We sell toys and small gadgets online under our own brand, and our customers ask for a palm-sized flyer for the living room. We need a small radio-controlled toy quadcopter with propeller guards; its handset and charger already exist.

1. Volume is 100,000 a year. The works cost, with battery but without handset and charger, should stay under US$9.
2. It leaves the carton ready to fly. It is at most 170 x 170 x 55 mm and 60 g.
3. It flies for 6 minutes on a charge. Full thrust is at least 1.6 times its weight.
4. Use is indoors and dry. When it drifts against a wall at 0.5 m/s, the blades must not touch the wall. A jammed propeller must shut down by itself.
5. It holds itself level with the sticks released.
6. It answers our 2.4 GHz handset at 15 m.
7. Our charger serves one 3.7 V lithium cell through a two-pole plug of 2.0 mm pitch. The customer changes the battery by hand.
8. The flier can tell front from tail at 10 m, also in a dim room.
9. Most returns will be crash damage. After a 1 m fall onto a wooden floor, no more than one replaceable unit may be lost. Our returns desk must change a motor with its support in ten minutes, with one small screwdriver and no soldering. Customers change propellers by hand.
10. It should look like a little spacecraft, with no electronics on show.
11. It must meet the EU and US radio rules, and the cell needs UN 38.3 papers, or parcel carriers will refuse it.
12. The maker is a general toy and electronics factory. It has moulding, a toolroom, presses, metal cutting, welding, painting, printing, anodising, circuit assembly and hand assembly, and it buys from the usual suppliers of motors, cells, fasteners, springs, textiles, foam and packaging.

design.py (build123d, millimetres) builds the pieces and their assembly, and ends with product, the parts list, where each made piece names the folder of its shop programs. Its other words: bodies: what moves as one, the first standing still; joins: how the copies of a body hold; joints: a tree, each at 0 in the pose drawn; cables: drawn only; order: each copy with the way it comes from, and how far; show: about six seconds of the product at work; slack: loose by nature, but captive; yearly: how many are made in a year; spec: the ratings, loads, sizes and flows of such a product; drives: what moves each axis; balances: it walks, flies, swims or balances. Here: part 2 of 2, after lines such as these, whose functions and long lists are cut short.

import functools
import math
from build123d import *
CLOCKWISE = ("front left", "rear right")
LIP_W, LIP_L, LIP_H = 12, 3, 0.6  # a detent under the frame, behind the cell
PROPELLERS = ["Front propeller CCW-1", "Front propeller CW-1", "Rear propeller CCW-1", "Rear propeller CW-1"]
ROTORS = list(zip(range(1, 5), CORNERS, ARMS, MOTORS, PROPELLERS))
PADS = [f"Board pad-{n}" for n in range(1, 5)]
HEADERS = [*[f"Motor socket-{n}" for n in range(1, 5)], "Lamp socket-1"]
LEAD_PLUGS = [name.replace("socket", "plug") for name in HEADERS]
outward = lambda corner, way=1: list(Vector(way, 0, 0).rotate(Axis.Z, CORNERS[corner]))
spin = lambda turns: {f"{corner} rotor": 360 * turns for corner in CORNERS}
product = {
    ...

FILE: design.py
    # Each arm is built on the bench: the leads go up the empty pod and out of its socket, the motor follows, the arm slides over the taut leads, and their contacts click into the plug.
    # The plug goes through the frame's seat ahead of the arm, so a whole arm is changed without soldering. The board comes with its power lead and antenna; nothing is soldered in the airframe.
    "order": [
        {"put": ["Centre frame-1"]},
        *[step for n, corner, arm, motor, _ in ROTORS for step in (
            {"group": f"{corner} arm", "steps": [{"put": [f"Motor pod-{n}"]}, {"put": [f"Motor case {motor}", f"Motor rotor {motor}"], "from": [0, 0, -1], "travel": 45},
                                                 {"put": [arm], "from": outward(corner, -1), "travel": 30}, {"put": [f"Lock screw-{n}"], "from": [0, 0, -1], "travel": 30}]},
            {"put": [f"@{corner} arm"], "from": outward(corner), "travel": 20})],
        {"group": "cradle", "steps": [{"put": ["Battery cradle-1"]}, {"put": ["Cell pad-1"], "from": [0, 0, 1], "travel": 20}]},
        {"put": ["@cradle"], "from": [0, 0, -1], "travel": 30},
        {"put": ["Screw-1", "Screw-2", "Screw-3", "Screw-4"], "from": [0, 0, -1], "travel": 30},
        {"put": PADS, "from": [0, 0, 1], "travel": 20},
        {"group": "board", "steps": [{"put": ["Flight board-1"]}, {"put": HEADERS, "from": [0, 0, 1], "travel": 10}]},
        {"put": ["@board"], "from": [0, 0, 1], "travel": 20},
        {"put": ["Power socket-1"], "from": [0, 0, -1], "travel": 20},
        {"put": LEAD_PLUGS, "from": [0, 0, 1], "travel": 10},
        {"group": "canopy", "steps": [{"put": ["Canopy-1"]}, {"put": ["Tail lamp-1", "Tail lamp-2"], "path": [[0, 7, 0], [0, 0, -20]]}]},
        {"put": ["@canopy"], "from": [0, 0, 1], "travel": 30},
        {"put": ["Screw-5", "Screw-6"], "from": [0, 0, -1], "travel": 30},
        {"put": PROPELLERS, "from": [0, 0, 1], "travel": 15},
        {"put": ["Battery-1"], "path": [[0, 0, -LIP_H], [0, -45, 0]]},
        # plug and sleeve come fitted to the cell's lead
        {"group": "plug", "steps": [{"put": ["Battery plug-1"]}, {"put": ["Shrink sleeve-1"], "from": [0, -1, 0], "travel": 10}]},
        {"put": ["@plug"], "from": [0, -1, 0], "travel": 20},
    ],
    "show": [{"light": True, "seconds": 0.5}, {"move": spin(1), "seconds": 1.5}, {"move": spin(7), "seconds": 2, "steady": True},
             {"move": {**spin(11), **{f"{corner} rotor": 360 * 15 for corner in CLOCKWISE}}, "seconds": 2, "steady": True}],
    # loads: a rotor's full thrust
    "spec": {"size": [150.2, 150.2, 47], "grams": 53, "volts": 3.7, "run_hours": 0.1, "loads": [{"on": "Motor case CCW-1", "newtons": 0.25, "way": [0, 0, 1]}]},
}
